# 750 W AC servo motor with holding brake and absolute encoder

**Who needs it and why**
- Builders of pick-and-place and handling machines order it from stock, one parcel at a time. A dead motor stops a line, so the swap must be quick.

**Performance**
- 750 W: 2.39 N m continuous at 3000 rpm, 7.16 N m peak, 5000 rpm top speed
- Runs on the customer's amplifier: 200 V, 5.4 A continuous, 16.9 A peak
- Brake supply 24 V ±10 %; holds 2.39 N m without power, with at most 1 degree of play at the shaft
- Absolute position, 17 bits a turn; turns are still counted in a power cut, from a 3.6 V battery in the cable
- Shaft load 392 N radial, 5 mm from the tip, with 147 N axial; bearings last 10,000 h at 3000 rpm under both

**Fit**
- Flange 80 mm square, pilot 70 h7 and 3 mm high, four M6 screws on a 90 mm circle at the corners, entered from the motor's side
- Plain shaft 16 h6, standing out 40 mm
- Motors stand side by side at 90 mm pitch
- At most 180 mm behind the mounting face, and 55 mm above the axis without plugs
- At most 3.6 kg

**Environment**
- 0 to 40 °C, on an aluminium plate 250 x 250 x 6 mm; winding within class B (130 °C)
- IP55 with cables connected, shaft opening excepted

**Service and shipping**
- Cables unplug at the motor
- The encoder can be replaced with bearings and brake left in place
- Cable openings stay closed until the motor is wired

**Volume, cost, maker**
- 20,000 a year, factory cost up to €180
- The maker is a small-motor factory. Its casting dies have no side slides, and it has no staff to lay coils by hand.

**Design reasoning**

## The mounting screws decide the bore

The M6 screws stand on the diagonals, 45 mm from the axis, and enter from behind. Their heads are 10 mm across, so the body's corners must be open behind the flange. I give each corner a relief with a 7 mm root, almost concentric with the screw. The root comes within 38.3 mm of the axis. A frame bored to 70 mm keeps 3.3 mm of wall there, and 1.9 mm at the O-ring recesses.

A round body of 38 mm radius would clear the heads too, but the tie screws would then have to run inside it. A 4.5 mm hole with 2 mm of wall on each side brings the bore down to 59 mm, and torque falls roughly with the square of that. So the body has four flat sides, 50 mm wide and 40 mm from the axis, and the M4 screws run near their edges, outside the bore.

## Two bearings, with the brake between them

From the front I place bearing, rotor, power socket, brake, rear bearing and encoder. The rear bearing could sit right behind the stator, about 82 mm from the mounting face. The code disc would then overhang by 65 mm, and the front bearing would carry 624 N. With the rear bearing behind the brake, centred at 131 mm, the disc runs 16 mm from it and the front load is 392 × 166 / 122.5 = 531 N.

The front bearing, a 6004, takes the thrust as well: 147 N plus 40 N of preload. Its equivalent load is 0.56 × 531 + 1.85 × 187 = 643 N, which at a 9.4 kN rating gives about 17,000 h at 3000 rpm. A 6003 would last about 5,000 h. The C45 shaft sees 392 × 31 = 12.2 N m at the step to its 16 mm end, or 30 MPa before the notch effect of the 0.8 mm fillet. Trebled for that notch it is 90 MPa; C45 endures about 250.

The rear 6001 has to float while the aluminium housing warms. It slides in a steel sleeve pressed into the housing, and a wave washer loads it.

## 2.39 N m from 5.4 A

A one-piece stator would need wire fed through 2 mm slot openings or coils laid by hand. I split it into twelve separate teeth, each wound by machine from outside and then closed into a ring. Ten surface magnets, 3 mm thick, run with a 0.5 mm gap.

I estimate 0.30 mWb per pole. Four coils of 40 turns make a phase: 160 × 0.93 × 0.30 mWb = 0.045 Wb. Times 1.5, five pole pairs and √2, that is 0.48 N m/A, so 5.4 A gives 2.6 N m. At 16.9 A the iron saturates, and I expect about 7.2 N m, which is a thin margin. At 5000 rpm the line voltage induced is 0.48 × 524 / √3 = 145 V, below the amplifier's 200 V.

The warm copper loses about 3 × 5.4² × 0.72 = 63 W. Epoxy round the coil ends and a shrunk-on frame carry the heat out. The stack is 0.09 mm larger than the frame's bore. By 100 °C the aluminium has outgrown the steel by 70 × 11e-6 × 80 = 0.062 mm, so 0.028 mm of grip remains. That is why the bore is held to JS6. At its largest, 0.019 mm is left; the ring of teeth still needs a tolerance within that.

## A brake that releases on a poor supply

A permanent-magnet brake is short, but it opens only within a band of current. Between a cold coil at 26.4 V and a hot one at 21.6 V the current changes by a factor of about 1.6. I use springs to close the brake and a coil to open it.

Six springs of 0.8 mm wire, compressed by 5.3 mm, give 33 N each. Two lining faces at 24.5 mm mean radius hold 2 × 198 × 0.0245 × 0.35 = 3.4 N m, and 2.7 N m if friction drops to 0.28. The warm coil at 21.6 V should pull about 400 N across the 0.2 mm gap.

The disc slides on a 21 mm square hub with 0.06 mm of play, which is 0.46 degrees. The armature's guides on the spacers add 0.19. Shims on the three spacers set the air gap.

## Ten arc-seconds beside a brake coil

One step of 17 bits is 9.9 arc-seconds. A fine magnetic sensor would be cheaper, but the brake's stray field is close by. I choose a glass disc read by light, and leave only the coarse turn count to a magnet. A shim under the hub sets the 0.4 mm optical gap. The encoder's PPS base stands on three small feet, away from the warm housing.

## What the dies and the price ask for

At €180, housings milled from solid are out, and 20,000 a year repays dies. Both brackets, the brake housing and the encoder cover are die cast in A380, with draft, 0.5 mm of stock at the seats, and corners cored from the ends. As the dies have no side slides, the power slot and the connector window are milled. The frame is extruded 6063, because 0.75 degrees of draft over 62 mm would take 0.8 mm from its 3.3 mm wall.

The yoke is pressed from powder, so its magnet ribs need no milling; the brake hub is pressed too. Laminations, retainer, armature, brake plate and disc core are blanked. Insulators, encoder base and brake bobbin are moulded. The magnet body, spacers and bearing sleeve are turned.

Bearings, magnets, code disc, optical chip and connectors are bought.

## Wiring without loose phase leads

The power socket is soldered to the ring-shaped board that joins the coils, and the plug enters through a slot in the rear bracket. Only an earth lead and two brake leads remain. The brake leads have a slack loop, so that they can be plugged in before the brake is seated. Seven encoder wires run to a connector on the cover, long enough to lay the cover aside. No cable crosses a moving joint.

## Building it up from the front

The wound teeth are closed on a mandrel and the frame goes over them at 150 °C, when its bore has opened by 0.21 mm. The board is soldered on, and the stator is potted.

The rotor, with bearing and retainer already on it, enters the front bracket from behind, and three screws from the front draw the retainer up. Stator and rear bracket follow. The bracket's guard tube clears the shaft by 0.3 mm, less than the air gap, and so holds the rotor off the stator until the rear bearing is in. Then come the brake, its hub, the rear bearing, the brake housing, the encoder and the cover.

The brake housing has three M3 screws of its own, so it stays tight when the cover is off.

## Check against the brief

- Continuous torque, 750 W: 2.6 N m by estimate; to be tested.
- Peak torque: about 7.2 N m against 7.16; to be tested. If saturation costs more, the stack must be lengthened.
- 5000 rpm on 200 V: 145 V induced; to be tested under load.
- Bearing life: met, about 17,000 h against 10,000 at the front, which is the worse one.
- Brake torque: 2.7 N m at low friction against 2.39. With the gap worn to 0.34 mm, the springs may be at most 9 % weak, and must be ordered so. Release at 21.6 V: to be tested.
- Brake play: 0.65 degrees of 1, nominally. Hub, disc and guides need tolerances that add under 0.35.
- 17 bits, and turn count on the battery: to be tested. The chip that counts the turns isn't in the model yet, and must be added to the encoder board. The optical gap shifts with heat and thrust, from 0.28 to 0.51 mm; the optical chip must be proved over that.
- Flange, pilot and screws: met, at 80 mm, 70 h7 and 90 mm. Shaft: open. The 16 mm diameter runs for 36 of the shaft's 40 mm; a 19.9 mm collar takes the rest. The buyer must agree to it, or it must end at the face.
- 90 mm pitch: met, 80.2 mm over the labels.
- Length behind the face: met, 160 mm of 180. Height above the axis: met, 47.9 mm of 55.
- Mass: met, about 3.2 kg of 3.6.
- Class B: I expect the winding under 110 °C; to be tested on the plate.
- IP55: O-rings at all four joints are squeezed by a fifth; to be tested with both plugs in.
- Unplugging cables, and encoder exchange: met. The encoder's gap, signal and zero must be set again.
- Closed in transit: met. A label covers the power slot, and the encoder connector's pins are moulded in.
- Factory cost: not costed. Quotes must be summed against €180 before dies are ordered. The castings, the pressed yoke and machine-wound teeth serve it.

I accept some weak spots. Relining the brake means pulling the rear bearing. A potted stator can't be rewound. The shaft has only a narrow gap and a sealed bearing against dirt. One stays open: no sensor measures the winding, so the amplifier must estimate its heat. If the buyer's can't, a sensor must be added; he is still to be asked.

design.py (build123d, millimetres) builds the pieces and their assembly, and ends with product, the parts list, where each made piece names the folder of its shop programs. Its other words: bodies: what moves as one, the first standing still; joins: how the copies of a body hold; joints: a tree, each at 0 in the pose drawn; after: joints that move first; flexible: thin and springy; stops: copies that meet at the end of a range; springs: their two ends; cables: drawn only; order: each copy with the way it comes from, and how far; show: about six seconds of the product at work; stands: false if it is held, hung or bolted down; mounted: what a wall, door or bench holds; carries: the load of its use; yearly: how many are made in a year; spec: the ratings, loads, sizes and flows of such a product; drives: what moves each axis; tools: tool points with their payload; tolerances: datums, sizes and fits that matter, by piece. Part 1 of 3:

FILE: design.py
"""AC servo motor, 750 W, 200 V, 2.39 N m at 3000 rpm, with a 24 V holding brake and a 17-bit absolute encoder.

Round pieces are built about their own z axis, which points from the shaft end to the encoder; their y axis points up.
Sizes that end in _AT are stations along the shaft, measured from the mounting face.
"""

import functools
import math

from build123d import *


# ---------------------------------------------------------------- outside
FLANGE, FLANGE_T, FLANGE_R = 80, 8, 6  # 80 mm servo flange
FLANGE_EDGE, FLANGE_ROOT_R = 0.4, 1.2  # broken edges of its face, and the blend into the body behind it
PILOT_D, PILOT_H, PILOT_BORE = 69.98, 3, 66  # pilot 70 h7
MOUNT_PCD, MOUNT_HOLE = 90, 7  # four M6 screws of the machine
GROOVE_DEPTH, NOSE_D, NOSE_H, NOSE_HOLE = 3.5, 48, 2, 20.6  # ring groove and bearing boss in the flange
NOSE_FACE_D, NOSE_STEP, NOSE_R = 42, 0.4, 2  # the boss's raised face and rounded shoulder
SIDE_W, RELIEF_R = 50, 7  # flat sides, and the root of the four reliefs between them
FRAME_AT, REAR_AT, HOUSING_AT, COVER_AT, END_AT = 15, 77, 94, 139, 160  # the four seams and the rear face
FRAME_L, REAR_L, HOUSING_L, COVER_L = REAR_AT - FRAME_AT, HOUSING_AT - REAR_AT, COVER_AT - HOUSING_AT, END_AT - COVER_AT
AXIS_HEIGHT = FLANGE / 2
EDGE_R, SOFT_EDGE_R = 1, 2  # long edges of the motor, and of brake housing and cover
DRAFT, LONG_DRAFT, CAST_R = 1.2, 0.75, 0.8  # degrees, on the outside of short and long die castings; their usual inside radius
PARTING_STEP, HOUSING_STEP, COVER_STEP, COVER_RIM = 0.2, 0.4, 0.5, 3
TIE_XY, TIE_SEAT, TIE_NOTCH = (-20, 35), 12, (15.5, 30, 7)  # one of four tie screws; its notch: across, up, radius
COVER_XY, COVER_SEAT, COVER_NOTCH = (20, 35), 14, (16, 31, 3.5)  # one of four cover screws
NAMEPLATE, NAMEPLATE_AT, FILM, LABEL, LABEL_AT, FOIL_T = (35, 25), 43.5, (45, 32), (10, 38), 82.3, 0.1
PLUG_SCREWS, PLUG_SCREWS_AT = 21, 74  # two tapped holes for the power plug
SOCKET_AT, SOCKET_W, SOCKET_L, SOCKET_SEAT = 82.5, 6, 26, FLANGE / 2  # slot for the power plug, under the label; its seat is level with the frame
CONNECTOR_AT, CONNECTOR_X, CONNECTOR_SEAT = 151.3, -13.7, 39  # encoder connector
CONNECTOR_W, CONNECTOR_BASE, CONNECTOR_H, CONNECTOR_SCREW, CONNECTOR_NUT = 17, 3.5, 8.5, 5.5, 5
CONNECTOR_FOOT_W, CONNECTOR_FOOT_H, CONNECTOR_LIP = 16.2, 2, 0.6  # its base is stepped, and has a raised lip

# ---------------------------------------------------------------- joints of the housings
STOCK, LEAD_IN, SEAT_R = 0.5, 0.3, 2.2  # machining stock on the castings; chamfer at seats; corner of milled seats
BORE_D, SPIGOT_D, SPIGOT_BORE, SPIGOT_H = 70, 69.95, 67, 2.5  # all four joints: 70 H7 on f7
CORD, SEAL_D, SEAL_DEPTH = 1, 72.8, 0.8  # O-ring 70 x 1, squeezed by a fifth
DOWEL_XY, DOWEL_D, DOWEL_L, DOWEL_DEPTH, DOWEL_SLIP = (-9.5, -37), 2, 6, 3.5, 2.1  # tight in the brackets, free in frame and housing
RAIL_WALL, RAIL_R, RAIL_TAIL, CORE_DRAFT = 1.8, 37.2, 14.5, 2.2  # pockets that keep the rails' corners from being solid
TAP_LEAD, SIDE_PIN, SIDE_PIN_XY = 2.8, 3.4, (14.2, 36.2)  # at a tapped corner: the cored lead, and a pin beside its boss
TIE_THREAD, COVER_THREAD, SMALL_THREAD = 7.5, 9, 3.6  # lengths of the threads
CLEAR = {2: 2.4, 2.5: 2.9, 3: 3.4, 4: 4.5}  # clearance holes
PITCH = {2: 0.4, 2.5: 0.45, 3: 0.5, 4: 0.7}
REAR_SPIGOT_H, HOUSING_SCREW_ANGLE, LUG_W = 4, 10, 7  # three screws of its own hold the brake housing while the cover is off

# ---------------------------------------------------------------- bearings and shaft
FRONT_BEARING, FRONT_BEARING_AT = (20, 42, 12, 27), 2.5  # 6004: bore, outside, width, inner ring
REAR_BEARING, REAR_BEARING_AT = (12, 28, 8, 17.1), 127  # 6001, sealed: it keeps the brake's dust from the encoder and runs 16 from the code disc
BUSH_D, BUSH_FIT, BUSH_PLAY, BUSH_COLLAR_D, BUSH_FLOOR, BUSH_HOLE = 32, 0.05, 0.04, 34, 1.2, 13  # steel sleeve in which it floats; pressing it in takes about half of this play
RETAINER_AT = FRONT_BEARING_AT + FRONT_BEARING[2]
RETAINER_D, RETAINER_BORE, RETAINER_T, RETAINER_PCD = 64, 37, 3, 56
LUG_AT = RETAINER_AT - 0.15  # the outer ring stands proud of the bracket, so the retainer clamps it
WAVE_D, WAVE_BORE, WAVE_T, WAVE_H = 27.6, 23, 0.3, 1.4  # wave washer at its working height
SHAFT_D, SHAFT_OUT, COLLAR_D, COLLAR_OUT = 15.995, 40, 19.9, 4  # shaft end 16 h6, in the middle of its band
SEAT_FIT, YOKE_FIT, HUB_FIT, SHRINK_FIT = 0.01, 0.03, 0.02, 0.09  # interference of bearing seats (k5), rotor yoke, brake hub and stator
SHOULDER_D, YOKE_BORE, NECK_D, HUB_BORE, TAIL_D, STUB_D = 25, 20, 16, 14, 11, 8
STUB_AT, SHAFT_END_AT = 138, 144.5  # seat of the encoder hub
SHIM_D, SHIM_BORE, SHIM_T = 6, 3.06, 0.5  # DIN 988; picked to measure in steps of 0.05, they set the brake's air gap and the encoder's optical gap
FRONT_CLIP = dict(groove=19, slot=1.3, t=1.2, back=2.6, lug=4, wide=4, gap=3.6, hole=2)  # DIN 471, 20 x 1.2
KEY_W, KEY_H, KEY_L, KEY_DEPTH, KEY_RISE = 5, 3, 10, 1.9, 1.2  # DIN 6885-3, low form

# ---------------------------------------------------------------- stator and rotor: 12 slots, 10 poles; warm, 0.48 N m/A and 7.2 N m at 16.9 A
# A phase has 0.52 ohm cold. At 5.4 A (9.5 A/mm2) the warm copper loses 63 W and the whole motor 95 W; on its 250 x 250 x 6 plate at 40 C the winding stays under 110 C.
TEETH, POLES = 12, 10
STACK_AT, STACK_L, SHEET_T = 25, 40, 0.5
SHEETS, STACK_END = round(STACK_L / SHEET_T), STACK_AT + STACK_L
STATOR_BORE, TOOTH_W, SHOE_W = 40, 5.4, 8.4
SHOE_TIP, SLOT_IN, SLOT_OUT = 20.4, 21.3, 31  # heights above the axis, along a tooth
TONGUE_AT, TONGUE_R = 33.5, 0.7
STOP_BORE, STOP_L = 68.6, 5  # shoulder in the frame, on which the stack stops
BACK_GROOVE_AT, CLOCK_AT, CLOCK_TIP = 33.6, 58, 33.9  # groove in each tooth's back; a dowel under the nameplate stands in one, and clocks the stator
LINER, LINER_PROUD, COIL_GAP = 0.2, 0.5, 0.2  # film in the slots, and how far it passes the stack; half the gap between two coils
CAP_T, CHEEK_T, CHEEK_H, LEDGE_OUT, PEG_L = 1.5, 1, 6, 33.7, 2  # insulator: end cap, coil supports, ledge and peg
PIN_D, PIN_HOLE, PIN_L, PIN_R, PIN_BOSS_D, PIN_BOSS_H, PIN_FOOT = 1.2, 1.18, 7.3, 32.6, 3, 4, 1
PIN_COLLAR_D, PIN_COLLAR_T = 2, 0.5
WIRE_D, TURNS, COIL_BUILD = 0.85, 40, 4.3
RING_AT, RING_D, RING_BORE, RING_T = STACK_END + CHEEK_H, 68.8, 19, 1.6  # connection board; it also shuts the rotor's room
RING_TOP = RING_AT + RING_T
FRONT_RESIN_H, RESIN_COVER = 6.6, 1.6  # resin covers the coil ends, and the board with all its joints
YOKE_D, YOKE_LIP_D, YOKE_LAND, YOKE_LEAD_IN = 32.5, 38, 4, 0.5  # the land at each end is drilled to balance the rotor to G 2.5
RIB_W, RIB_H = 1, 0.8  # ribs between the magnets hold their pitch to 0.3 degrees
MAGNET_T, MAGNET_EDGE, MAGNET_ARC, BOND, WRAP_T = 3, 2, 32, 0.05, 0.2
ROTOR_D = YOKE_D + 2 * (BOND + MAGNET_T + WRAP_T)

# ---------------------------------------------------------------- power socket: it stands on the connection board, under the slot
SOCKET_BODY_L, SOCKET_BASE_Y, SOCKET_MOUTH_Y = 25, (13.5, 27.5), (20.5, 29.5)  # from and to, above the axis
SOCKET_WAYS = {"U": 10, "V": 6.5, "W": 3, "PE": -0.5, "B+": -7.5, "B-": -9.5}  # the brake's pins lie beyond the earth pin, 10.5 from the nearest phase
SOCKET_TAILS = {"U": (7.5, 23), "V": (2, 23), "W": (-3.5, 23)}  # soldered in the board
EARTH_CUP_XY, BRAKE_PLUG_XY, BRAKE_PLUG, BRAKE_PLUG_DEPTH = (-0.5, 16.5), (-8.5, 17), (5.8, 4.5, 6.8), 4.5
EARTH_R, EARTH_ANGLE, EARTH_AT, EARTH_LUG_T, TAG_ANGLE = 27.5, 49, 84.5, 5, 215

# ---------------------------------------------------------------- brake
# 6 x 33 N on two faces at 24.5 mm hold 3.4 N m with the lining's friction of 0.35, and still 2.7 N m at 0.28.
# Warm and at 21.6 V the coil pulls 400 N over the new air gap, and lifts the armature up to a gap of 0.34.
WEB_AT, BRAKE_AT, BRAKE_PLAY = 86, 88, 0.06
BRAKE_D, BRAKE_BORE, BRAKE_L, BRAKE_PCD, SPRING_PCD = 66, 17.5, 23.5, 60, 58.5
POCKET_D, POCKET_BORE, POCKET_DEPTH = 50, 33.5, 19
BOBBIN_WALL, BOBBIN_L, BOBBIN_PLAY = 1, 18.7, 0.2
LEAD_HOLE_D, LEAD_HOLE_R, LEAD_ANGLE = 4, 22.5, 135  # the leads' way through the magnet body
SLEEVE_D, SLEEVE_BORE, SLEEVE_AT = 3.9, 2.5, 87  # lines that way
SPRINGS, SPRING_D, SPRING_WIRE, SPRING_COILS, SPRING_FREE, SPRING_HOLE, SPRING_DEPTH = 6, 5, 0.8, 9, 19.5, 5.5, 14
AIR_GAP, ARMATURE_T, PLATE_T, PLATE_BORE = 0.2, 3.8, 2.8, 42
DISC_D, DISC_T, LINING_BORE, LINING_T = 53, 1.8, 45, 1.6
SPACER_D, SPACER_BORE, GUIDE_W, SCREW_NOTCH_W, PASS_HOLE_D, PASS_NOTCH_W = 6, 3.2, 6.1, 6.2, 4, 4.6  # the last two let the housing's screws pass
SPRING_ANGLE, SPACER_ANGLE, BRAKE_SCREW_ANGLE = 50, 80, 30
HUB_AT, HUB_L, HUB_SQUARE, HUB_R, HUB_PLAY = 116, 10.5, 21, 3, 0.06  # with the armature's guides, 0.7 degrees of backlash
POLE_AT = BRAKE_AT + BRAKE_L
ARMATURE_AT = POLE_AT + AIR_GAP
DISC_AT = ARMATURE_AT + ARMATURE_T + LINING_T
PLATE_AT = DISC_AT + DISC_T + LINING_T
SPACER_L, SPRING_L = PLATE_AT - POLE_AT - SHIM_T, SPRING_DEPTH + AIR_GAP

# ---------------------------------------------------------------- encoder
WALL_AT, ENCODER_AT, BASE_PILOT_H, BASE_HOLE = 132, 134.5, 2.5, 14
BASE_PLAY = 0.2  # the base is shifted for the best signal before its screws are tightened
BASE_D, BASE_WALL, BASE_FOOT, POST_D, POST_PCD, POST_ANGLE = 56, 1.5, 3.5, 6, 50, 30
BOARD_AT, BOARD_D, BOARD_T = 150, 58, 1.6
TRACK_R, CODE_D, CODE_BORE, CODE_T = 16.5, 40, 16, 1
CODE_HUB_AT, CODE_HUB_D, CODE_FLANGE_D, CODE_FLANGE_T = 139, 12, 22, 1.5
COUNT_MAGNET, COUNT_POCKET_D, CODE_SEAT_D = (12, 6, 2), 12.2, 15.94  # the disc's track is centred under a microscope before its glue is cured
SENSOR, GRATING, OPTICAL_GAP = (7.6, 7.1, 1.7), (6, 5, 0.5), 0.4  # the gap is 0.28 under full thrust, and 0.51 warm
CODE_AT = BOARD_AT - SENSOR[2] - GRATING[2] - OPTICAL_GAP - CODE_T
LED_D, LED_H, LED_BODY_H, BEAM_D = 8, 4.7, 3.2, 7  # its lens sends parallel light through disc and grating
HEADER_R, HEADER_PITCH, HEADER_BAR, HEADER_PIN_L, HEADER_TAIL, RECEPTACLE_H = 22.5, 2, 2, 11.2, 2.8, 4.3
EMITTER, EMITTER_AT, EMITTER_R, EMITTER_T, EMITTER_SCREWS, EMITTER_SCREWS_R = (22, 13), 140, 18, 1, 15, 18.5
COVER_WALL, WINDOW, GASKET_T = 2, (9.5, 6), 0.5  # the harness plug passes the window
HARNESS_XY, HARNESS_HEADER, HARNESS_PLUG, HARNESS_GRIP = (19, -4), (9, 5.4, 3.2), (7.6, 5, 1.9), (8, 1.9, 2.8)  # 7 ways at 1 mm, on the encoder board


# ================================================================ shared sketches and tools
def polar(radius, angle):
    return radius * math.cos(math.radians(angle)), radius * math.sin(math.radians(angle))


def pinwheel(x, y):
    return [(x, y), (-y, x), (-x, -y), (y, -x)]


def three(pcd, angle):
    return [polar(pcd / 2, angle + 120 * k) for k in range(3)]


def rounded_outline(points, plane=Plane.XY):
    """A sketch through corners (u, v), or (u, v, radius) where they are rounded."""
    with BuildSketch(plane) as sketch:
        with BuildLine():
            Polyline(*[p[:2] for p in points], close=True)
        make_face()
        for u, v, radius in (p for p in points if len(p) == 3):
            fillet(sketch.vertices().sort_by_distance((u, v, 0))[0], radius)
    return sketch.sketch


def half_section(points):
    """Corners (radius, z), to be revolved about z."""
    return rounded_outline(points, Plane.XZ)


def lean(length, draft):
    return abs(length) * math.tan(math.radians(draft))


def body_corners(step=0, edge=EDGE_R):
    """The body's outline, set in by step: four flat sides with a relief at each corner."""
    far, near = FLANGE / 2 - step, SIDE_W / 2 - step
    quarter = [(far, near, edge), (near, near, RELIEF_R + step), (near, far, edge)]
    return [(*pinwheel(x, y)[k], r) for k in range(4) for x, y, r in quarter]


def body_sections(start, end, draft, step=0, edge=EDGE_R):
    """The two sketches between which a casting's outside tapers."""
    return [rounded_outline(body_corners(step + inset, edge - inset), Plane.XY.offset(z)) for z, inset in ((start, 0), (end, lean(end - start, draft)))]


def notch_sections(seat, top, notch, hand):
    """The two sketches of a notch for a screw's head, which is open to a flat side and to a relief."""
    across, up, radius = notch
    size, sections = 2 * radius + 4, []
    for z, wider in ((seat, 0), (top, lean(top - seat, 2 * DRAFT))):
        with BuildSketch(Plane.XY.offset(z)) as sketch:
            with Locations((hand * (across + size / 2), up + size / 2)):
                RectangleRounded(size + 2 * wider, size + 2 * wider, radius + wider)
        sections.append(sketch.sketch)
    return sections


def rail_core(face, depth, hand, step=0):
    """The core that hollows a rail's corner, outside the O-ring; its depth is along +z."""
    with BuildPart() as core:
        for z, inset in ((face, 0), (face + depth, lean(depth, CORE_DRAFT))):
            wall, tail = RAIL_WALL + step + inset, RAIL_TAIL + step + inset
            with BuildSketch(Plane.XY.offset(z)) as section:
                with Locations((hand * (tail + SIDE_W / 2 - wall) / 2, 0)):
                    Rectangle(SIDE_W / 2 - wall - tail, FLANGE / 2 - wall, align=(Align.CENTER, Align.MIN))
                Circle(RAIL_R + inset, mode=Mode.SUBTRACT)
                fillet(section.vertices(), 1.5 - inset)
        loft(ruled=True)
        fillet(core.faces().sort_by(Axis.Z)[-1 if depth > 0 else 0].edges(), 0.55)
    return core.part


def core_pin(d, depth):
    """A tapered pin of the die, from z = 0 down."""
    with BuildPart() as pin:
        revolve(half_section([(0, 0), (d / 2, 0), (d / 2 - lean(depth, CORE_DRAFT), -depth, 0.6), (0, -depth)]), Axis.Z)
    return pin.part


def round_edges(part, radius):
    """The circles of this radius: the roots of spigots and bosses."""
    return [edge for edge in part.edges().filter_by(GeomType.CIRCLE) if abs(edge.radius - radius) < 0.01]


def blind_hole(d, depth, drill=None, deeper=0):
    """A hole from z = 0 down; under a thread or a reamed length the drill goes deeper, and ends in its point."""
    drill = drill or d
    point = drill / 2 / math.tan(math.radians(70))
    step = [(drill / 2, -depth), (drill / 2, -depth - deeper)] if deeper else []
    with BuildPart() as hole:
        revolve(half_section([(0, 0), (d / 2, 0), (d / 2, -depth), *step, (0, -depth - deeper - point)]), Axis.Z)
    return hole.part


def tapped_hole(d, depth):
    return blind_hole(d, depth, d - PITCH[d], 3 * PITCH[d])


def dowel_hole():
    return blind_hole(DOWEL_D, DOWEL_DEPTH, DOWEL_D - 0.1, 1)


def from_front(x, y, z=0):
    """The place of a hole or screw that enters a face which looks toward the shaft end."""
    return Location((x, y, z), (180, 0, 0))


def from_top(x, y, z):
    return Location((x, y, z), (-90, 0, 0))


def from_side(x, z):
    return Location((x, 0, z), (0, -90, 0))


def spigot_cut(face, way, height=SPIGOT_H):
    """Turned contour of a spigot and its seating face; way is +1 toward the rear."""
    r, tip = SPIGOT_D / 2, face + way * height
    return [(BRAKE_D / 2 - 1, tip), (r - LEAD_IN, tip), (r, tip - way * LEAD_IN), (r, face), (FLANGE * 0.61, face)]


def seal_cut(face, way, depth):
    """Turned contour of a bore that takes a spigot, with the recess for its O-ring; way points into the piece."""
    floor = face + way * SEAL_DEPTH
    return [(FLANGE * 0.61, face), (SEAL_D / 2, face), (SEAL_D / 2, floor), (BORE_D / 2 + LEAD_IN, floor), (BORE_D / 2, floor + way * LEAD_IN), (BORE_D / 2, face + way * depth)]


def beyond(contour, z):
    """What the lathe takes off: all between a contour and the level z."""
    return half_section([*contour, (contour[-1][0], z), (contour[0][0], z)])


def ring(outside, bore, length, edge=0):
    with BuildPart() as part:
        with BuildSketch():
            Circle(outside / 2)
            Circle(bore / 2, mode=Mode.SUBTRACT)
        extrude(amount=length)
        if edge:
            chamfer(part.edges().filter_by(GeomType.CIRCLE), edge)
    return part.part


def block(size):
    with BuildPart() as part:
        Box(*size, align=(Align.CENTER, Align.CENTER, Align.MIN))
    return part.part


# ================================================================ housings
FRONT_WEB, FRONT_SHOULDER_D, FRONT_FLOOR, FRONT_BOSS_D = 7, 37, 0.5, 49  # inside the front bracket
RETAINER_ROOM = RETAINER_D / 2 + 0.5  # radius out to which its lugs are faced
PILOT_CUT = [(PILOT_BORE / 2 - 1, -PILOT_H), (PILOT_D / 2 - LEAD_IN, -PILOT_H), (PILOT_D / 2, LEAD_IN - PILOT_H), (PILOT_D / 2, 0), (FLANGE * 0.71, 0)]
FRONT_SEAT_CUT = [
    (FRONT_BEARING[1] / 2 + LEAD_IN, LUG_AT), (FRONT_BEARING[1] / 2, LUG_AT - LEAD_IN), (FRONT_BEARING[1] / 2, FRONT_BEARING_AT),
    (FRONT_SHOULDER_D / 2, FRONT_BEARING_AT), (FRONT_SHOULDER_D / 2, FRONT_FLOOR), (NOSE_HOLE / 2, FRONT_FLOOR), (NOSE_HOLE / 2, -NOSE_H - 1)]


def front_bracket_cores():
    face = FRAME_AT + STOCK
    with BuildPart() as cores:
        with PolarLocations(0, 4):
            add(rail_core(face, 2.5 - face, 1, 0.3))
        with Locations(*[(x, y, face) for x, y in pinwheel(*TIE_XY)]):
            add(core_pin(TAP_LEAD, TIE_THREAD + 2.5))
        with Locations(*[(x, y, face) for x, y in pinwheel(-SIDE_PIN_XY[0], SIDE_PIN_XY[1])]):
            add(core_pin(SIDE_PIN, 11))
        with Locations(*[(x, y, FLANGE_T) for x, y in pinwheel(*polar(MOUNT_PCD / 2, 45))]):
            add(core_pin(MOUNT_HOLE - 0.5, FLANGE_T - 0.7))
    return cores.part


def corner_relief():
    """What one relief takes from the front bracket; its walls blend into the back of the flange."""
    with BuildPart() as relief:
        for z in (FLANGE_T, FRAME_AT + 2 * STOCK):
            inset = lean(z + STOCK, DRAFT)
            with BuildSketch(Plane.XY.offset(z)):
                with Locations((SIDE_W / 2 - inset, SIDE_W / 2 - inset)):
                    RectangleRounded(FLANGE / 2, FLANGE / 2, RELIEF_R + inset, align=(Align.MIN, Align.MIN))
        loft(ruled=True)
        fillet(relief.faces().sort_by(Axis.Z)[0].edges(), FLANGE_ROOT_R)
    return relief.part


@functools.cache
def front_bracket_casting():
    ring_out, ring_in, seat, top = PILOT_D / 2 + STOCK, PILOT_BORE / 2, FRONT_BEARING[1] / 2 - STOCK, FRAME_AT + SPIGOT_H + STOCK
    with BuildPart() as casting:
        for z, inset in ((-STOCK, 0), (FRAME_AT + STOCK, lean(FRAME_AT + 2 * STOCK, DRAFT))):
            with BuildSketch(Plane.XY.offset(z)):
                RectangleRounded(FLANGE - 2 * inset, FLANGE - 2 * inset, FLANGE_R - inset)
        loft(ruled=True)
        with PolarLocations(0, 4):
            add(corner_relief(), mode=Mode.SUBTRACT)
        rims = [edge for edge in casting.edges(Select.NEW) if edge.center().Z < FRAME_AT and max(abs(edge.center().X), abs(edge.center().Y)) > FLANGE / 2 - FLANGE_R / 2]
        fillet(rims, CAST_R)
        revolve(half_section([(0, -PILOT_H - STOCK), (ring_out - 0.15, -PILOT_H - STOCK), (ring_out, -STOCK), (ring_out, FRAME_AT + STOCK), (ring_out - 0.15, top), (0, top)]), Axis.Z)
        fillet(round_edges(casting, ring_out), STOCK)
        # ring groove and nose
        revolve(half_section([(0, -4), (ring_in + 0.05, -4), (ring_in - 0.45, GROOVE_DEPTH, 1), (NOSE_D / 2 + 0.4, GROOVE_DEPTH, 0.8), (NOSE_D / 2, NOSE_STEP - NOSE_H, NOSE_R),
                              (NOSE_FACE_D / 2 + NOSE_STEP, NOSE_STEP - NOSE_H), (NOSE_FACE_D / 2, -NOSE_H), (0, -NOSE_H)]), Axis.Z, mode=Mode.SUBTRACT)
        # pocket round the bearing boss, and the cored seat
        revolve(half_section([(0, top), (SPIGOT_BORE / 2, top), (SPIGOT_BORE / 2 - 0.6, FRONT_WEB, 1.5), (FRONT_BOSS_D / 2 + 0.5, FRONT_WEB, 1.5), (FRONT_BOSS_D / 2, RETAINER_AT + STOCK),
                              (seat + 0.2, RETAINER_AT + STOCK), (seat - 0.4, FRONT_BEARING_AT + STOCK, 0.8), (FRONT_SHOULDER_D / 2 - 0.4, FRONT_BEARING_AT + STOCK), (FRONT_SHOULDER_D / 2 - 0.6, FRONT_FLOOR + STOCK, 0.8),
                              (NOSE_HOLE / 2 - 0.4, FRONT_FLOOR + STOCK), (NOSE_HOLE / 2 - 0.7, -NOSE_H), (0, -NOSE_H)]), Axis.Z, mode=Mode.SUBTRACT)
        with BuildSketch(Plane.XY.offset(FRONT_WEB)):  # three lugs for the retainer's screws, three ribs between them
            with PolarLocations(RETAINER_PCD / 2 + 0.5, 3, 90):
                Rectangle(11, 7.5)
            with PolarLocations(RETAINER_PCD / 2 + 0.5, 3, 30):
                Rectangle(11, 3.5)
        extrude(amount=RETAINER_AT + STOCK - FRONT_WEB, taper=3.5)
        fillet([edge for edge in casting.edges(Select.NEW) if edge.center().Z < RETAINER_AT], CAST_R)
        add(front_bracket_cores(), mode=Mode.SUBTRACT)
    return casting.part


def make_front_bracket():
    with BuildPart() as bracket:
        add(front_bracket_casting())
        revolve(beyond(PILOT_CUT, -5), Axis.Z, mode=Mode.SUBTRACT)
        revolve(beyond(spigot_cut(FRAME_AT, 1), 20), Axis.Z, mode=Mode.SUBTRACT)
        revolve(half_section([(0, 20), (RETAINER_ROOM, 20), (RETAINER_ROOM, LUG_AT), *FRONT_SEAT_CUT, (0, -NOSE_H - 1)]), Axis.Z, mode=Mode.SUBTRACT)
        with PolarLocations(MOUNT_PCD / 2, 4, 45):
            Hole(MOUNT_HOLE / 2)
        mounting_face = bracket.faces().filter_by(Plane.XY).filter_by_position(Axis.Z, -0.01, 0.01)[0]
        chamfer([edge for edge in mounting_face.edges() if edge.center().length > PILOT_D / 2 + 1], FLANGE_EDGE)
        with Locations(*three(RETAINER_PCD, 90)):
            Hole(CLEAR[3] / 2)
        with Locations(*[(x, y, FRAME_AT) for x, y in pinwheel(*TIE_XY)]):
            add(tapped_hole(4, TIE_THREAD), mode=Mode.SUBTRACT)
        with Locations((*DOWEL_XY, FRAME_AT)):
            add(dowel_hole(), mode=Mode.SUBTRACT)
    return bracket.part


STOP = STACK_AT - FRAME_AT
FRAME_BORE_CUT = [  # from the rear: a relief at the stator's shoulder, the shoulder, and the seat of the front spigot
    (BORE_D / 2, STOP + 2.5), (BORE_D / 2 + 0.5, STOP + 1.2), (BORE_D / 2 + 0.5, STOP, 0.45), (STOP_BORE / 2, STOP), (STOP_BORE / 2, STOP - STOP_L), (BORE_D / 2, SPIGOT_H + 0.5), (BORE_D / 2, SEAL_DEPTH / 2)]


def make_frame():
    with BuildPart() as frame:
        extrude(rounded_outline(body_corners()), amount=FRAME_L, dir=(0, 0, 1))
        revolve(half_section([(0, FRAME_L), (BORE_D / 2, FRAME_L), *FRAME_BORE_CUT, (0, FRAME_BORE_CUT[-1][1])]), Axis.Z, mode=Mode.SUBTRACT)
        for face, way in ((0, 1), (FRAME_L, -1)):
            revolve(beyond([*seal_cut(face, way, SPIGOT_H), (0, face + way * SPIGOT_H)], face - way), Axis.Z, mode=Mode.SUBTRACT)  # recess for the O-ring
        with Locations(from_side(-FLANGE / 2, CLOCK_AT - FRAME_AT)):
            Hole(DOWEL_D / 2, DOWEL_L)
        with Locations(*pinwheel(*TIE_XY)):
            Hole(CLEAR[4] / 2)
        with Locations(from_front(*DOWEL_XY), Location((*DOWEL_XY, FRAME_L))):
            add(blind_hole(DOWEL_SLIP, DOWEL_DEPTH), mode=Mode.SUBTRACT)
        with Locations(*[from_top(side * PLUG_SCREWS / 2, FLANGE / 2, PLUG_SCREWS_AT - FRAME_AT) for side in (-1, 1)]):
            add(tapped_hole(2, SMALL_THREAD), mode=Mode.SUBTRACT)
    return frame.part


REAR_WEB, REAR_PAD, REAR_TIP, REAR_LUG = WEB_AT - REAR_AT, BRAKE_AT - REAR_AT, REAR_L + REAR_SPIGOT_H, 4
GUARD_D, GUARD_BORE, GUARD_TIP = 22, 16.6, -2  # a tube keeps the leads off the shaft, and the rotor off the stator until the rear bearing is in
WEB_WINDOW = [(-21.5, 12.8), (14, 12.8), (24.6, 20.4), (16.5, 27.5), (-10, 27.5)]  # brake plug and earth screw are reached through it
EARTH_XY, EARTH_TOP = polar(EARTH_R, EARTH_ANGLE), EARTH_AT - REAR_AT
BRAKE_SCREWS, HOUSING_SCREWS = three(BRAKE_PCD, BRAKE_SCREW_ANGLE), three(BRAKE_PCD, HOUSING_SCREW_ANGLE)
SLOT_DEPTH = SOCKET_SEAT - SOCKET_MOUTH_Y[1]


def rear_bracket_cores():
    """Those of the die's front half."""
    with BuildPart() as cores:
        for hand, floor in ((-1, TIE_SEAT - 3), (1, REAR_L - COVER_THREAD)):
            with PolarLocations(0, 4):
                add(rail_core(-STOCK, floor + STOCK, hand, 2 * PARTING_STEP))
    return cores.part


def web_window():
    """The core of the die's rear half that opens the web, down to the earth lug."""
    with BuildPart() as window:
        extrude(rounded_outline([(*corner, 2) for corner in WEB_WINDOW], Plane.XY.offset(EARTH_TOP)), amount=REAR_PAD + 2 * STOCK - EARTH_TOP, dir=(0, 0, 1), taper=-4)
    return window.part


def lugs(face, radius, angles):
    """A sketch, on a face that looks toward the shaft end, of round-ended lugs that reach out to the wall."""
    with BuildSketch(Plane((0, 0, face), (1, 0, 0), (0, 0, -1))) as sketch:
        for angle in angles:
            with PolarLocations(radius, 1, -angle):
                Circle(LUG_W / 2)
                Rectangle(BORE_D / 2 - radius, LUG_W, align=(Align.MIN, Align.CENTER))
    return sketch.sketch


@functools.cache
def rear_bracket_casting():
    ring_out, guard, recess, top = SPIGOT_D / 2 + STOCK, GUARD_BORE / 2, BRAKE_D / 2, REAR_TIP + STOCK
    with BuildPart() as casting:
        for end, step in ((-STOCK, PARTING_STEP), (REAR_L + STOCK, 0)):  # the die parts in the middle, where a step runs round
            loft(body_sections(REAR_L / 2, end, DRAFT, step), ruled=True)
            for z, inset in ((REAR_L / 2, 0), (end, lean(end - REAR_L / 2, DRAFT))):  # stock for the plug's seat
                with BuildSketch(Plane.XY.offset(z)):
                    with Locations((0, SOCKET_SEAT + STOCK - inset)):
                        Rectangle(SIDE_W - 4 * EDGE_R - 2 * inset, 2, align=(Align.CENTER, Align.MAX))
            loft(ruled=True)
        notch = loft(notch_sections(TIE_SEAT, REAR_L + 1, TIE_NOTCH, -1), ruled=True, mode=Mode.PRIVATE)
        with PolarLocations(0, 4):
            add(notch, mode=Mode.SUBTRACT)
        revolve(half_section([(0, -SPIGOT_H - STOCK), (ring_out - 0.15, -SPIGOT_H - STOCK), (ring_out, -STOCK), (ring_out, REAR_L + STOCK), (ring_out - 0.2, top), (0, top)]), Axis.Z)
        fillet(round_edges(casting, ring_out), STOCK)
        # room for socket and leads, the guard tube, and the brake's recess
        revolve(half_section([(0, -SPIGOT_H - STOCK), (SPIGOT_BORE / 2 + 0.1, -SPIGOT_H - STOCK), (SPIGOT_BORE / 2 - 0.6, REAR_WEB, 1), (GUARD_D / 2 + 0.4, REAR_WEB, 1), (GUARD_D / 2, GUARD_TIP, 0.8),
                              (guard - 0.9, GUARD_TIP), (guard - 0.25, REAR_PAD + STOCK), (recess - 0.8, REAR_PAD + STOCK, 0.8), (recess - 0.25, top), (0, top)]), Axis.Z, mode=Mode.SUBTRACT)
        for radius, angles, end in ((BRAKE_PCD / 2, [first + 120 * k for first in (BRAKE_SCREW_ANGLE, HOUSING_SCREW_ANGLE) for k in range(3)], REAR_LUG), (EARTH_R, [EARTH_ANGLE], EARTH_TOP - EARTH_LUG_T)):
            extrude(lugs(REAR_WEB, radius, angles), amount=REAR_WEB - end, taper=4.5)  # for the screws of brake and brake housing, and for the earth screw
            fillet(casting.edges(Select.NEW), CAST_R)
        add([web_window(), rear_bracket_cores()], mode=Mode.SUBTRACT)
        for xy, d in ((COVER_XY, TAP_LEAD), (SIDE_PIN_XY, SIDE_PIN)):
            with Locations(*[(x, y, REAR_L + STOCK) for x, y in pinwheel(*xy)]):
                add(core_pin(d, COVER_THREAD - 1.5), mode=Mode.SUBTRACT)
    return casting.part


REAR_RECESS_R = (BRAKE_D + BRAKE_PLAY) / 2
REAR_RECESS_CUT = [(REAR_RECESS_R + LEAD_IN, REAR_TIP), (REAR_RECESS_R, REAR_TIP - LEAD_IN), (REAR_RECESS_R, REAR_PAD), (GUARD_BORE / 2 + LEAD_IN, REAR_PAD), (GUARD_BORE / 2, REAR_PAD - LEAD_IN), (GUARD_BORE / 2, GUARD_TIP - 1)]


def make_rear_bracket():
    with BuildPart() as bracket:
        add(rear_bracket_casting())
        revolve(beyond(spigot_cut(0, -1), -5), Axis.Z, mode=Mode.SUBTRACT)
        revolve(beyond(spigot_cut(REAR_L, 1, REAR_SPIGOT_H), 25), Axis.Z, mode=Mode.SUBTRACT)
        revolve(beyond([*REAR_RECESS_CUT, (0, GUARD_TIP - 1)], 25), Axis.Z, mode=Mode.SUBTRACT)  # locates the brake
        with Locations(*pinwheel(*TIE_XY)):
            Hole(CLEAR[4] / 2)
        with Locations(*[(x, y, REAR_L) for x, y in pinwheel(*COVER_XY)]):
            Hole(4 / 2, COVER_THREAD + 1)  # M4
        with Locations(*BRAKE_SCREWS, *HOUSING_SCREWS, EARTH_XY):
            Hole(3 / 2)  # M3
        with Locations(from_front(*DOWEL_XY), Location((*DOWEL_XY, REAR_L))):
            add(dowel_hole(), mode=Mode.SUBTRACT)
        top = Plane(from_top(0, SOCKET_SEAT, SOCKET_AT - REAR_AT))
        with BuildSketch(top):  # flat seat for the plug's seal
            Rectangle(FLANGE, 2 * REAR_L)
        extrude(amount=1, mode=Mode.SUBTRACT)
        with BuildSketch(top):
            RectangleRounded(SOCKET_L, SOCKET_W, SEAT_R)
        extrude(amount=-SLOT_DEPTH, mode=Mode.SUBTRACT)
    return bracket.part


HOUSING_WALL, HOUSING_PAD, HOUSING_ROOM_D = WALL_AT - HOUSING_AT, ENCODER_AT - HOUSING_AT, 69
HOUSING_BOSS, HOUSING_BOSS_D, HOUSING_RIB_H = REAR_BEARING_AT - HOUSING_AT, 39, 3.5  # boss of the rear bearing
HOUSING_BORE_CUT = seal_cut(0, 1, REAR_SPIGOT_H + 0.5)
HOUSING_PAD_CUT = [(SPIGOT_BORE / 2, HOUSING_L + SPIGOT_H), (SPIGOT_BORE / 2, HOUSING_PAD), (BUSH_D / 2 + LEAD_IN, HOUSING_PAD), (BUSH_D / 2, HOUSING_PAD - LEAD_IN), (BUSH_D / 2, HOUSING_BOSS - 1)]
HOUSING_CORE_L = (HOUSING_L - 2) / 2  # the rails are cored from both ends


def housing_cores(face, way, step):
    with BuildPart() as cores:
        for hand in (-1, 1):
            with PolarLocations(0, 4):
                add(rail_core(face - way * STOCK, way * HOUSING_CORE_L, hand, step))
    return cores.part


@functools.cache
def brake_housing_casting():
    ring_out, top = SPIGOT_D / 2 + STOCK, HOUSING_L + SPIGOT_H + STOCK
    with BuildPart() as casting:
        loft(body_sections(-STOCK, HOUSING_L + STOCK, LONG_DRAFT, HOUSING_STEP, SOFT_EDGE_R), ruled=True)
        revolve(half_section([(0, HOUSING_L + STOCK), (ring_out, HOUSING_L + STOCK), (ring_out - 0.15, top), (0, top)]), Axis.Z)
        fillet(round_edges(casting, ring_out), STOCK)
        # room for the brake, end wall with the bearing's boss, and the encoder's pad
        revolve(half_section([(0, -STOCK), (HOUSING_ROOM_D / 2, -STOCK), (HOUSING_ROOM_D / 2 - 1.1, HOUSING_WALL, 1.5), (HOUSING_BOSS_D / 2 + 0.3, HOUSING_WALL, 1), (HOUSING_BOSS_D / 2, HOUSING_BOSS, 0.5),
                              (BUSH_D / 2 - 0.8, HOUSING_BOSS), (BUSH_D / 2 - 0.3, HOUSING_PAD + STOCK), (SPIGOT_BORE / 2 - 0.8, HOUSING_PAD + STOCK, 0.8), (SPIGOT_BORE / 2 - 0.3, top), (0, top)]), Axis.Z, mode=Mode.SUBTRACT)
        for radius, first in ((BUSH_D / 2 + LUG_W / 2, POST_ANGLE), (BRAKE_PCD / 2, HOUSING_SCREW_ANGLE)):
            extrude(lugs(HOUSING_WALL, radius, [first + 120 * k for k in range(3)]), amount=HOUSING_RIB_H, taper=5)  # ribs that take the encoder's screws, lugs under the housing's
            fillet(casting.edges(Select.NEW), CAST_R)
        add([housing_cores(0, 1, HOUSING_STEP), housing_cores(HOUSING_L, -1, 2 * HOUSING_STEP)], mode=Mode.SUBTRACT)
    return casting.part


def make_brake_housing():
    with BuildPart() as housing:
        add(brake_housing_casting())
        revolve(beyond([*HOUSING_BORE_CUT, (0, HOUSING_BORE_CUT[-1][1])], -2), Axis.Z, mode=Mode.SUBTRACT)
        revolve(beyond(spigot_cut(HOUSING_L, 1), 50), Axis.Z, mode=Mode.SUBTRACT)
        revolve(beyond([*HOUSING_PAD_CUT, (0, HOUSING_BOSS - 1)], 50), Axis.Z, mode=Mode.SUBTRACT)
        with Locations(*pinwheel(*COVER_XY)):
            Hole(CLEAR[4] / 2)
        with Locations(*HOUSING_SCREWS):
            Hole(CLEAR[3] / 2)
        with Locations(*three(POST_PCD, POST_ANGLE)):
            Hole(2.5 / 2)  # M2.5
        with Locations(from_front(*DOWEL_XY)):
            add(blind_hole(DOWEL_SLIP, DOWEL_DEPTH), mode=Mode.SUBTRACT)
    return housing.part


BUSH_LEAD_IN = 0.5
BUSH_AT = REAR_BEARING_AT - BUSH_LEAD_IN
BUSH_SEAT_L, BUSH_DEPTH = ENCODER_AT - BUSH_AT, BUSH_LEAD_IN + REAR_BEARING[2] + WAVE_H
BUSH_L, BUSH_R, BUSH_BORE_R = BUSH_DEPTH + BUSH_FLOOR, (BUSH_D + BUSH_FIT) / 2, (REAR_BEARING[1] + BUSH_PLAY) / 2
BUSH_OUTSIDE = [(BUSH_R - LEAD_IN, 0), (BUSH_R, 2 * LEAD_IN), (BUSH_R, BUSH_SEAT_L), (BUSH_COLLAR_D / 2, BUSH_SEAT_L), (BUSH_COLLAR_D / 2, BUSH_L - LEAD_IN), (BUSH_COLLAR_D / 2 - LEAD_IN, BUSH_L)]
BUSH_INSIDE = [(BUSH_BORE_R + BUSH_LEAD_IN, 0), (BUSH_BORE_R, BUSH_LEAD_IN), (BUSH_BORE_R, BUSH_DEPTH), (BUSH_HOLE / 2, BUSH_DEPTH), (BUSH_HOLE / 2, BUSH_L)]


def make_bearing_sleeve():
    """Its collar stops on the brake housing, and centres the encoder's base."""
    with BuildPart() as sleeve:
        revolve(half_section([*BUSH_OUTSIDE, *BUSH_INSIDE[::-1]]), Axis.Z)
    return sleeve.part


COVER_BORE_CUT = seal_cut(0, 1, SPIGOT_H + 0.5)
COVER_PIN, COVER_PIN_XY = 4.4, (-20.6, 33.6)  # a slimmer core in the corner under the connector
SEAT_W, WINDOW_DEPTH = CONNECTOR_W + 0.4, 10.5  # milled seat of the connector
CONNECTOR_SCREWS = [(way * CONNECTOR_SCREW, way * CONNECTOR_SCREW) for way in (-1, 1)]  # along and across the shaft
CONNECTOR_NUTS = [(way * CONNECTOR_NUT, -way * CONNECTOR_NUT) for way in (-1, 1)]


def cover_cores():
    with BuildPart() as cores:
        with PolarLocations(0, 4):
            add(rail_core(-STOCK, COVER_SEAT - 3 + STOCK, 1, COVER_STEP))
        with PolarLocations(0, 3, 90, 270):
            add(rail_core(-STOCK, COVER_L - 3 + STOCK, -1, COVER_STEP))
        with Locations(from_front(*COVER_PIN_XY, -STOCK)):
            add(core_pin(COVER_PIN, COVER_L - 4))
    return cores.part


@functools.cache
def encoder_cover_casting():
    with BuildPart() as casting:
        loft(body_sections(COVER_RIM, COVER_L, DRAFT, COVER_STEP, SOFT_EDGE_R), ruled=True)
        fillet(casting.faces().sort_by(Axis.Z)[-1].edges(), EDGE_R)
        loft(body_sections(-STOCK, COVER_RIM, 2 * DRAFT, 0, SOFT_EDGE_R), ruled=True)
        notch = loft(notch_sections(COVER_SEAT, COVER_L + 1, COVER_NOTCH, 1), ruled=True, mode=Mode.PRIVATE)
        with PolarLocations(0, 4):
            add(notch, mode=Mode.SUBTRACT)
        revolve(half_section([(0, -STOCK), (HOUSING_ROOM_D / 2, -STOCK), (HOUSING_ROOM_D / 2 - 0.8, COVER_L - COVER_WALL, 2), (0, COVER_L - COVER_WALL)]), Axis.Z, mode=Mode.SUBTRACT)
        add(cover_cores(), mode=Mode.SUBTRACT)
    return casting.part


def make_encoder_cover():
    with BuildPart() as cover:
        add(encoder_cover_casting())
        revolve(beyond([*COVER_BORE_CUT, (0, COVER_BORE_CUT[-1][1])], -2), Axis.Z, mode=Mode.SUBTRACT)
        with Locations(*pinwheel(*COVER_XY)):
            Hole(CLEAR[4] / 2)
        top = Plane(from_top(CONNECTOR_X, CONNECTOR_SEAT, CONNECTOR_AT - COVER_AT))
        with BuildSketch(top):  # flat seat for the connector
            with Locations((-3, -3)):
                RectangleRounded(SEAT_W + 6, SEAT_W + 6, SEAT_R)
        extrude(amount=2, mode=Mode.SUBTRACT)
        with BuildSketch(top):
            RectangleRounded(WINDOW[1], WINDOW[0], SEAT_R)
        extrude(amount=-WINDOW_DEPTH, mode=Mode.SUBTRACT)
        with Locations(*[from_top(CONNECTOR_X + across, CONNECTOR_SEAT, CONNECTOR_AT - COVER_AT + along) for along, across in CONNECTOR_SCREWS]):
            add(tapped_hole(2, SMALL_THREAD), mode=Mode.SUBTRACT)
    return cover.part


def foil(size, radius):
    with BuildPart() as label:
        with BuildSketch():
            RectangleRounded(*size, radius)
        extrude(amount=FOIL_T)
    return label.part


def make_nameplate():
    return foil(NAMEPLATE, 1.5)


def make_nameplate_film():
    return foil(FILM, 0.5)


def make_socket_label():
    return foil(LABEL, 0.5)


# ================================================================ rotor
RELIEF_W, RELIEF_DEPTH, CENTRE_D, SHAFT_FILLET, HUB_THREAD = 1.5, 0.2, 4, 0.8, 8
YOKE_AT, YOKE_END, KEY_AT = STACK_AT - YOKE_LAND, STACK_END + YOKE_LAND, HUB_AT + HUB_L / 2
FRONT_SEAT_D, YOKE_SEAT_D, REAR_SEAT_D = FRONT_BEARING[0] + SEAT_FIT, YOKE_BORE + YOKE_FIT, REAR_BEARING[0] + SEAT_FIT
HUB_SEAT_D, STUB_SEAT_D, REAR_SEAT_END = HUB_BORE + HUB_FIT, STUB_D - 0.01, REAR_BEARING_AT + REAR_BEARING[2]
SHAFT_FRONT = [
    (SHAFT_D / 2 - 0.5, -SHAFT_OUT), (SHAFT_D / 2, 0.5 - SHAFT_OUT), (SHAFT_D / 2, -COLLAR_OUT, SHAFT_FILLET), (COLLAR_D / 2 - LEAD_IN, -COLLAR_OUT), (COLLAR_D / 2, LEAD_IN - COLLAR_OUT),
    (COLLAR_D / 2, FRONT_BEARING_AT - 1), (FRONT_SEAT_D / 2, FRONT_BEARING_AT - 0.5), (FRONT_SEAT_D / 2, RETAINER_AT), (SHOULDER_D / 2 - LEAD_IN, RETAINER_AT), (SHOULDER_D / 2, RETAINER_AT + LEAD_IN)]
SHAFT_REAR = [
    (SHOULDER_D / 2, YOKE_AT - LEAD_IN), (SHOULDER_D / 2 - LEAD_IN, YOKE_AT), (YOKE_SEAT_D / 2, YOKE_AT), (YOKE_SEAT_D / 2, YOKE_END - 1), (NECK_D / 2, YOKE_END + 2), (NECK_D / 2, HUB_AT),
    (HUB_SEAT_D / 2, HUB_AT), (HUB_SEAT_D / 2, REAR_BEARING_AT - 0.5), (HUB_SEAT_D / 2 - 0.2, REAR_BEARING_AT), (REAR_SEAT_D / 2, REAR_BEARING_AT), (REAR_SEAT_D / 2, REAR_SEAT_END), (TAIL_D / 2, REAR_SEAT_END + 1.5),
    (TAIL_D / 2, STUB_AT - LEAD_IN), (TAIL_D / 2 - LEAD_IN, STUB_AT), (STUB_SEAT_D / 2, STUB_AT), (STUB_SEAT_D / 2, SHAFT_END_AT - 0.5), (STUB_SEAT_D / 2 - 0.5, SHAFT_END_AT)]
SHAFT_GROOVES = [  # floor diameter, from, width: the circlip's, and the reliefs at the ground shoulders
    (FRONT_CLIP["groove"], FRONT_BEARING_AT - FRONT_CLIP["slot"], FRONT_CLIP["slot"]), (FRONT_BEARING[0] - 2 * RELIEF_DEPTH, RETAINER_AT - RELIEF_W, RELIEF_W),
    *[(d - 2 * RELIEF_DEPTH, start, RELIEF_W) for d, start in ((YOKE_BORE, YOKE_AT), (HUB_BORE, HUB_AT), (REAR_BEARING[0], REAR_BEARING_AT))]]


def make_shaft():
    cone = CENTRE_D / 2 / math.tan(math.radians(30))
    with BuildPart() as shaft:
        revolve(half_section([(0, cone - SHAFT_OUT), (CENTRE_D / 2, -SHAFT_OUT), *SHAFT_FRONT, *SHAFT_REAR, (CENTRE_D / 2, SHAFT_END_AT), (0, SHAFT_END_AT - cone)]), Axis.Z)
        for floor, start, width in SHAFT_GROOVES:
            with Locations((0, 0, start)):
                add(ring(SHOULDER_D, floor, width), mode=Mode.SUBTRACT)
        with BuildSketch(Plane(from_top(0, HUB_BORE / 2 - KEY_DEPTH, KEY_AT))):
            SlotOverall(KEY_L, KEY_W, rotation=90)
        extrude(amount=KEY_W, mode=Mode.SUBTRACT)
        with Locations((0, 0, SHAFT_END_AT)):
            add(tapped_hole(3, HUB_THREAD), mode=Mode.SUBTRACT)
    return shaft.part


YOKE_L = YOKE_END - YOKE_AT


def yoke_outline():
    with BuildSketch() as outline:
        Circle(YOKE_D / 2)
        with PolarLocations(YOKE_D / 2, POLES, 90 + 180 / POLES):
            RectangleRounded(2 * RIB_H, RIB_W, LEAD_IN)
    return outline.sketch


def make_rotor_yoke(stock=0):
    """stock: what the pressed blank has in its bore."""
    bore, land, mouth = YOKE_BORE / 2 - stock, YOKE_BORE / 2 + 0.1, YOKE_BORE / 2 + YOKE_LEAD_IN
    with BuildPart() as yoke:
        extrude(yoke_outline(), amount=YOKE_L)
        Cylinder(YOKE_LIP_D / 2, YOKE_LAND, align=(Align.CENTER, Align.CENTER, Align.MIN))
        revolve(half_section([(0, 0), (mouth, 0), (land, YOKE_LEAD_IN), (bore, YOKE_LEAD_IN), (bore, YOKE_L - YOKE_LEAD_IN), (land, YOKE_L - YOKE_LEAD_IN), (mouth, YOKE_L), (0, YOKE_L)]), Axis.Z, mode=Mode.SUBTRACT)
    return yoke.part


def make_rotor_magnet():
    inner, left, right = YOKE_D / 2 + BOND, 90 + MAGNET_ARC / 2, 90 - MAGNET_ARC / 2
    with BuildPart() as magnet:
        with BuildSketch():
            with BuildLine():
                ThreePointArc(polar(inner, left), (0, inner), polar(inner, right))
                Line(polar(inner, right), polar(inner + MAGNET_EDGE, right))
                ThreePointArc(polar(inner + MAGNET_EDGE, right), (0, inner + MAGNET_T), polar(inner + MAGNET_EDGE, left))  # thinner at the edges, against cogging
                Line(polar(inner + MAGNET_EDGE, left), polar(inner, left))
            make_face()
        extrude(amount=STACK_L, dir=(0, 0, 1))
        chamfer(magnet.faces().sort_by(Axis.Z)[0].edges().sort_by_distance((0, 0, 0))[0], LEAD_IN)
    return magnet.part


def make_magnet_wrap():
    return ring(ROTOR_D, ROTOR_D - 2 * WRAP_T, STACK_L)

def make_bearing_retainer():
    with BuildPart() as retainer:
        add(ring(RETAINER_D, RETAINER_BORE, RETAINER_T))
        with Locations(*three(RETAINER_PCD, 90)):
            Hole(3 / 2)  # M3
    return retainer.part


# ================================================================ stator
HALF_PITCH = 180 / TEETH
PIN_XY = [polar(PIN_R, 90 + side * HALF_PITCH / 2) for side in (-1, 1)]  # start and finish of a coil
COIL_IN, COIL_OUT, COIL_CORE, CAP_R = SLOT_IN + LINER, SLOT_OUT - LINER, TOOTH_W / 2 + LINER, 0.8


def coil_edge(y):
    """How far a coil may reach to the side, at a height y along its tooth."""
    return y * math.tan(math.radians(HALF_PITCH)) - COIL_GAP


@functools.cache
def lamination_outline():
    outer, tooth, shoe = (BORE_D + SHRINK_FIT) / 2, TOOTH_W / 2, SHOE_W / 2
    slot = [(shoe, 0), (shoe, SHOE_TIP, 0.3), (tooth, SLOT_IN, 0.5), (tooth, SLOT_OUT, 0.4), (outer, SLOT_OUT), (outer, 0)]
    with BuildSketch() as sheet:
        Circle(outer)
        Circle(STATOR_BORE / 2, mode=Mode.SUBTRACT)
        Polygon((0, 0), polar(BORE_D, 90 - HALF_PITCH), polar(BORE_D, 90 + HALF_PITCH), align=None, mode=Mode.INTERSECT)
        for side in (-1, 1):
            add(rounded_outline([(side * x, *rest) for x, *rest in slot]), mode=Mode.SUBTRACT)
        with Locations(polar(TONGUE_AT, 90 + HALF_PITCH)):
            Circle(TONGUE_R)  # tongue
        with Locations(polar(TONGUE_AT, 90 - HALF_PITCH)):
            Circle(TONGUE_R + 0.03, mode=Mode.SUBTRACT)  # groove
        with Locations((0, BACK_GROOVE_AT + 2)):
            SlotCenterToCenter(4, DOWEL_SLIP, rotation=90, mode=Mode.SUBTRACT)  # for the insulators' pegs and the frame's dowel
    return sheet.sketch


def make_lamination():
    with BuildPart() as lamination:
        extrude(lamination_outline(), amount=SHEET_T, dir=(0, 0, 1))
    return lamination.part


LINER_L, LINER_REACH = STACK_L + 2 * LINER_PROUD, (5.5, 8)  # how far its inner and its outer leg reach to the side
CHEEKS = [(SLOT_IN - CHEEK_T / 2, 5.2), (SLOT_OUT + CHEEK_T / 2, 8)]  # height along the tooth, and reach to the side


def make_slot_liner():
    """A channel of film on one side of a tooth; z = 0 is the middle of the stack."""
    tooth, (narrow, wide) = TOOTH_W / 2, LINER_REACH
    with BuildPart() as liner:
        extrude(rounded_outline([(narrow, SLOT_IN), (narrow, COIL_IN), (COIL_CORE, COIL_IN, LINER), (COIL_CORE, COIL_OUT, LINER), (wide, COIL_OUT), (wide, SLOT_OUT), (tooth, SLOT_OUT, 2 * LINER), (tooth, SLOT_IN, 2 * LINER)]),
                amount=LINER_L / 2, both=True)
    return liner.part


def insulator_foot():
    """The two pin bosses and the ledge between them, which lie on the yoke."""
    with BuildPart() as foot:
        with BuildSketch():
            with Locations(*PIN_XY):
                Circle(PIN_BOSS_D / 2)
            Rectangle(BORE_D, 2 * SLOT_OUT, mode=Mode.SUBTRACT)
        extrude(amount=PIN_BOSS_H)
        with BuildSketch():
            with Locations((0, LEDGE_OUT)):
                Rectangle(2 * PIN_XY[0][0], LEDGE_OUT - SLOT_OUT - CHEEK_T / 2, align=(Align.CENTER, Align.MAX))
        extrude(amount=PIN_FOOT)
    return foot.part


def make_insulator():
    """The cap on one end of a tooth, with the two cheeks that the coil lies between."""
    with BuildPart() as insulator:
        with BuildSketch(Plane.XZ.offset(-CHEEKS[0][0])) as cap:
            Rectangle(TOOTH_W, CAP_T, align=(Align.CENTER, Align.MIN))
            fillet(cap.vertices().group_by(Axis.Y)[-1], CAP_R)
        extrude(amount=CHEEKS[0][0] - CHEEKS[1][0])
        for y, reach in CHEEKS:
            with BuildSketch():
                with Locations((0, y)):
                    Rectangle(2 * reach, CHEEK_T)
            extrude(amount=CHEEK_H, taper=0.6)
        add(insulator_foot())
        with BuildSketch():  # peg, in the tooth's back groove
            with Locations((0, BACK_GROOVE_AT)):
                Circle(DOWEL_D / 2)
            Rectangle(BORE_D, 2 * LEDGE_OUT, mode=Mode.INTERSECT)
        extrude(amount=-PEG_L)
        with Locations(*[(x, y, PIN_BOSS_H) for x, y in PIN_XY]):
            Box(PIN_BOSS_D + 0.2, 2 * PIN_BOSS_D, CHEEK_H, align=(Align.CENTER, Align.CENTER, Align.MIN), mode=Mode.SUBTRACT)  # way for the wire's end
            Hole(PIN_HOLE / 2, PIN_BOSS_H - PIN_FOOT)
    return insulator.part


def coil_sections():
    """The winding thickens with the slot, up to its full build."""
    full, sections = (COIL_CORE + COIL_BUILD + COIL_GAP) / math.tan(math.radians(HALF_PITCH)), []
    for y in (COIL_IN, full, COIL_OUT):
        build = min(coil_edge(y) - COIL_CORE, COIL_BUILD)
        with BuildSketch(Plane.XZ.offset(-y)) as section:
            RectangleRounded(2 * (COIL_CORE + build), STACK_L + 2 * (CAP_T + build), CAP_R + LINER + build)
        sections.append(section.sketch)
    return sections


def make_coil():
    """The wound envelope, with both ends of the wire looped round their pins; z = 0 is the middle of the stack."""
    with BuildPart() as coil:
        loft(coil_sections(), ruled=True)
        with BuildSketch(Plane.XZ):
            RectangleRounded(2 * COIL_CORE, STACK_L + 2 * CAP_T, CAP_R + LINER)
        extrude(amount=-BORE_D / 2, mode=Mode.SUBTRACT)
        chamfer(coil.edges(Select.NEW), LINER)
        with BuildSketch(Plane.XY.offset(STACK_L / 2 + PIN_BOSS_H)):
            with Locations(*PIN_XY):
                Circle(PIN_D / 2 + WIRE_D)
                Rectangle(WIRE_D, 2.3, align=(Align.CENTER, Align.MAX))
                Circle(PIN_D / 2 + 0.02, mode=Mode.SUBTRACT)
        extrude(amount=WIRE_D)
    return coil.part


PIN_SHOULDER = CHEEK_H - PIN_FOOT  # the board lies on the collar
PIN_PROFILE = [
    (0, 0), (PIN_D / 2 - 0.15, 0), (PIN_D / 2, 0.3), (PIN_D / 2, PIN_SHOULDER - PIN_COLLAR_T), (PIN_COLLAR_D / 2, PIN_SHOULDER - PIN_COLLAR_T), (PIN_COLLAR_D / 2, PIN_SHOULDER),
    (PIN_D / 2, PIN_SHOULDER), (PIN_D / 2, PIN_L - 0.3), (PIN_D / 2 - 0.15, PIN_L), (0, PIN_L)]


def make_terminal_pin():
    """Its foot is knurled."""
    with BuildPart() as pin:
        revolve(half_section(PIN_PROFILE), Axis.Z)
    return pin.part


RING_ANGLES = [90 + HALF_PITCH * (k - 0.5) for k in range(2 * TEETH)]  # start, finish, start, ... from the top tooth on
RING_PINS = [polar(PIN_R, angle) for angle in RING_ANGLES]
RING_HOLE = 1.6


def resin_ring(outside, height):
    """The resin round the coil ends and insulators at one end of the stack."""
    with BuildPart() as tooth:
        with Locations((0, 0, -STACK_L / 2)):
            add(loft(coil_sections(), ruled=True, mode=Mode.PRIVATE))
        with BuildSketch(Plane.XY.offset(-1)):
            for thickness, walls in ((CHEEK_T, CHEEKS), (LINER, zip((COIL_IN - LINER / 2, COIL_OUT + LINER / 2), LINER_REACH))):
                for y, reach in walls:
                    with Locations((0, y)):
                        Rectangle(2 * reach + 0.04, thickness + 0.04)
            with Locations(*PIN_XY):
                Circle(PIN_BOSS_D / 2 + 0.02)
        extrude(amount=CHEEK_H + 1)
        with Locations((0, PIN_XY[0][1])):
            Box(2 * PIN_XY[0][0] + PIN_D, PIN_BOSS_D + 0.1, 2 * PIN_FOOT + 0.04)
    with BuildPart() as resin:
        add(ring(outside, STATOR_BORE, height))
        with PolarLocations(0, TEETH):
            add(tooth.part, mode=Mode.SUBTRACT)
    return resin.part


def make_potting():
    return resin_ring(STOP_BORE, FRONT_RESIN_H)
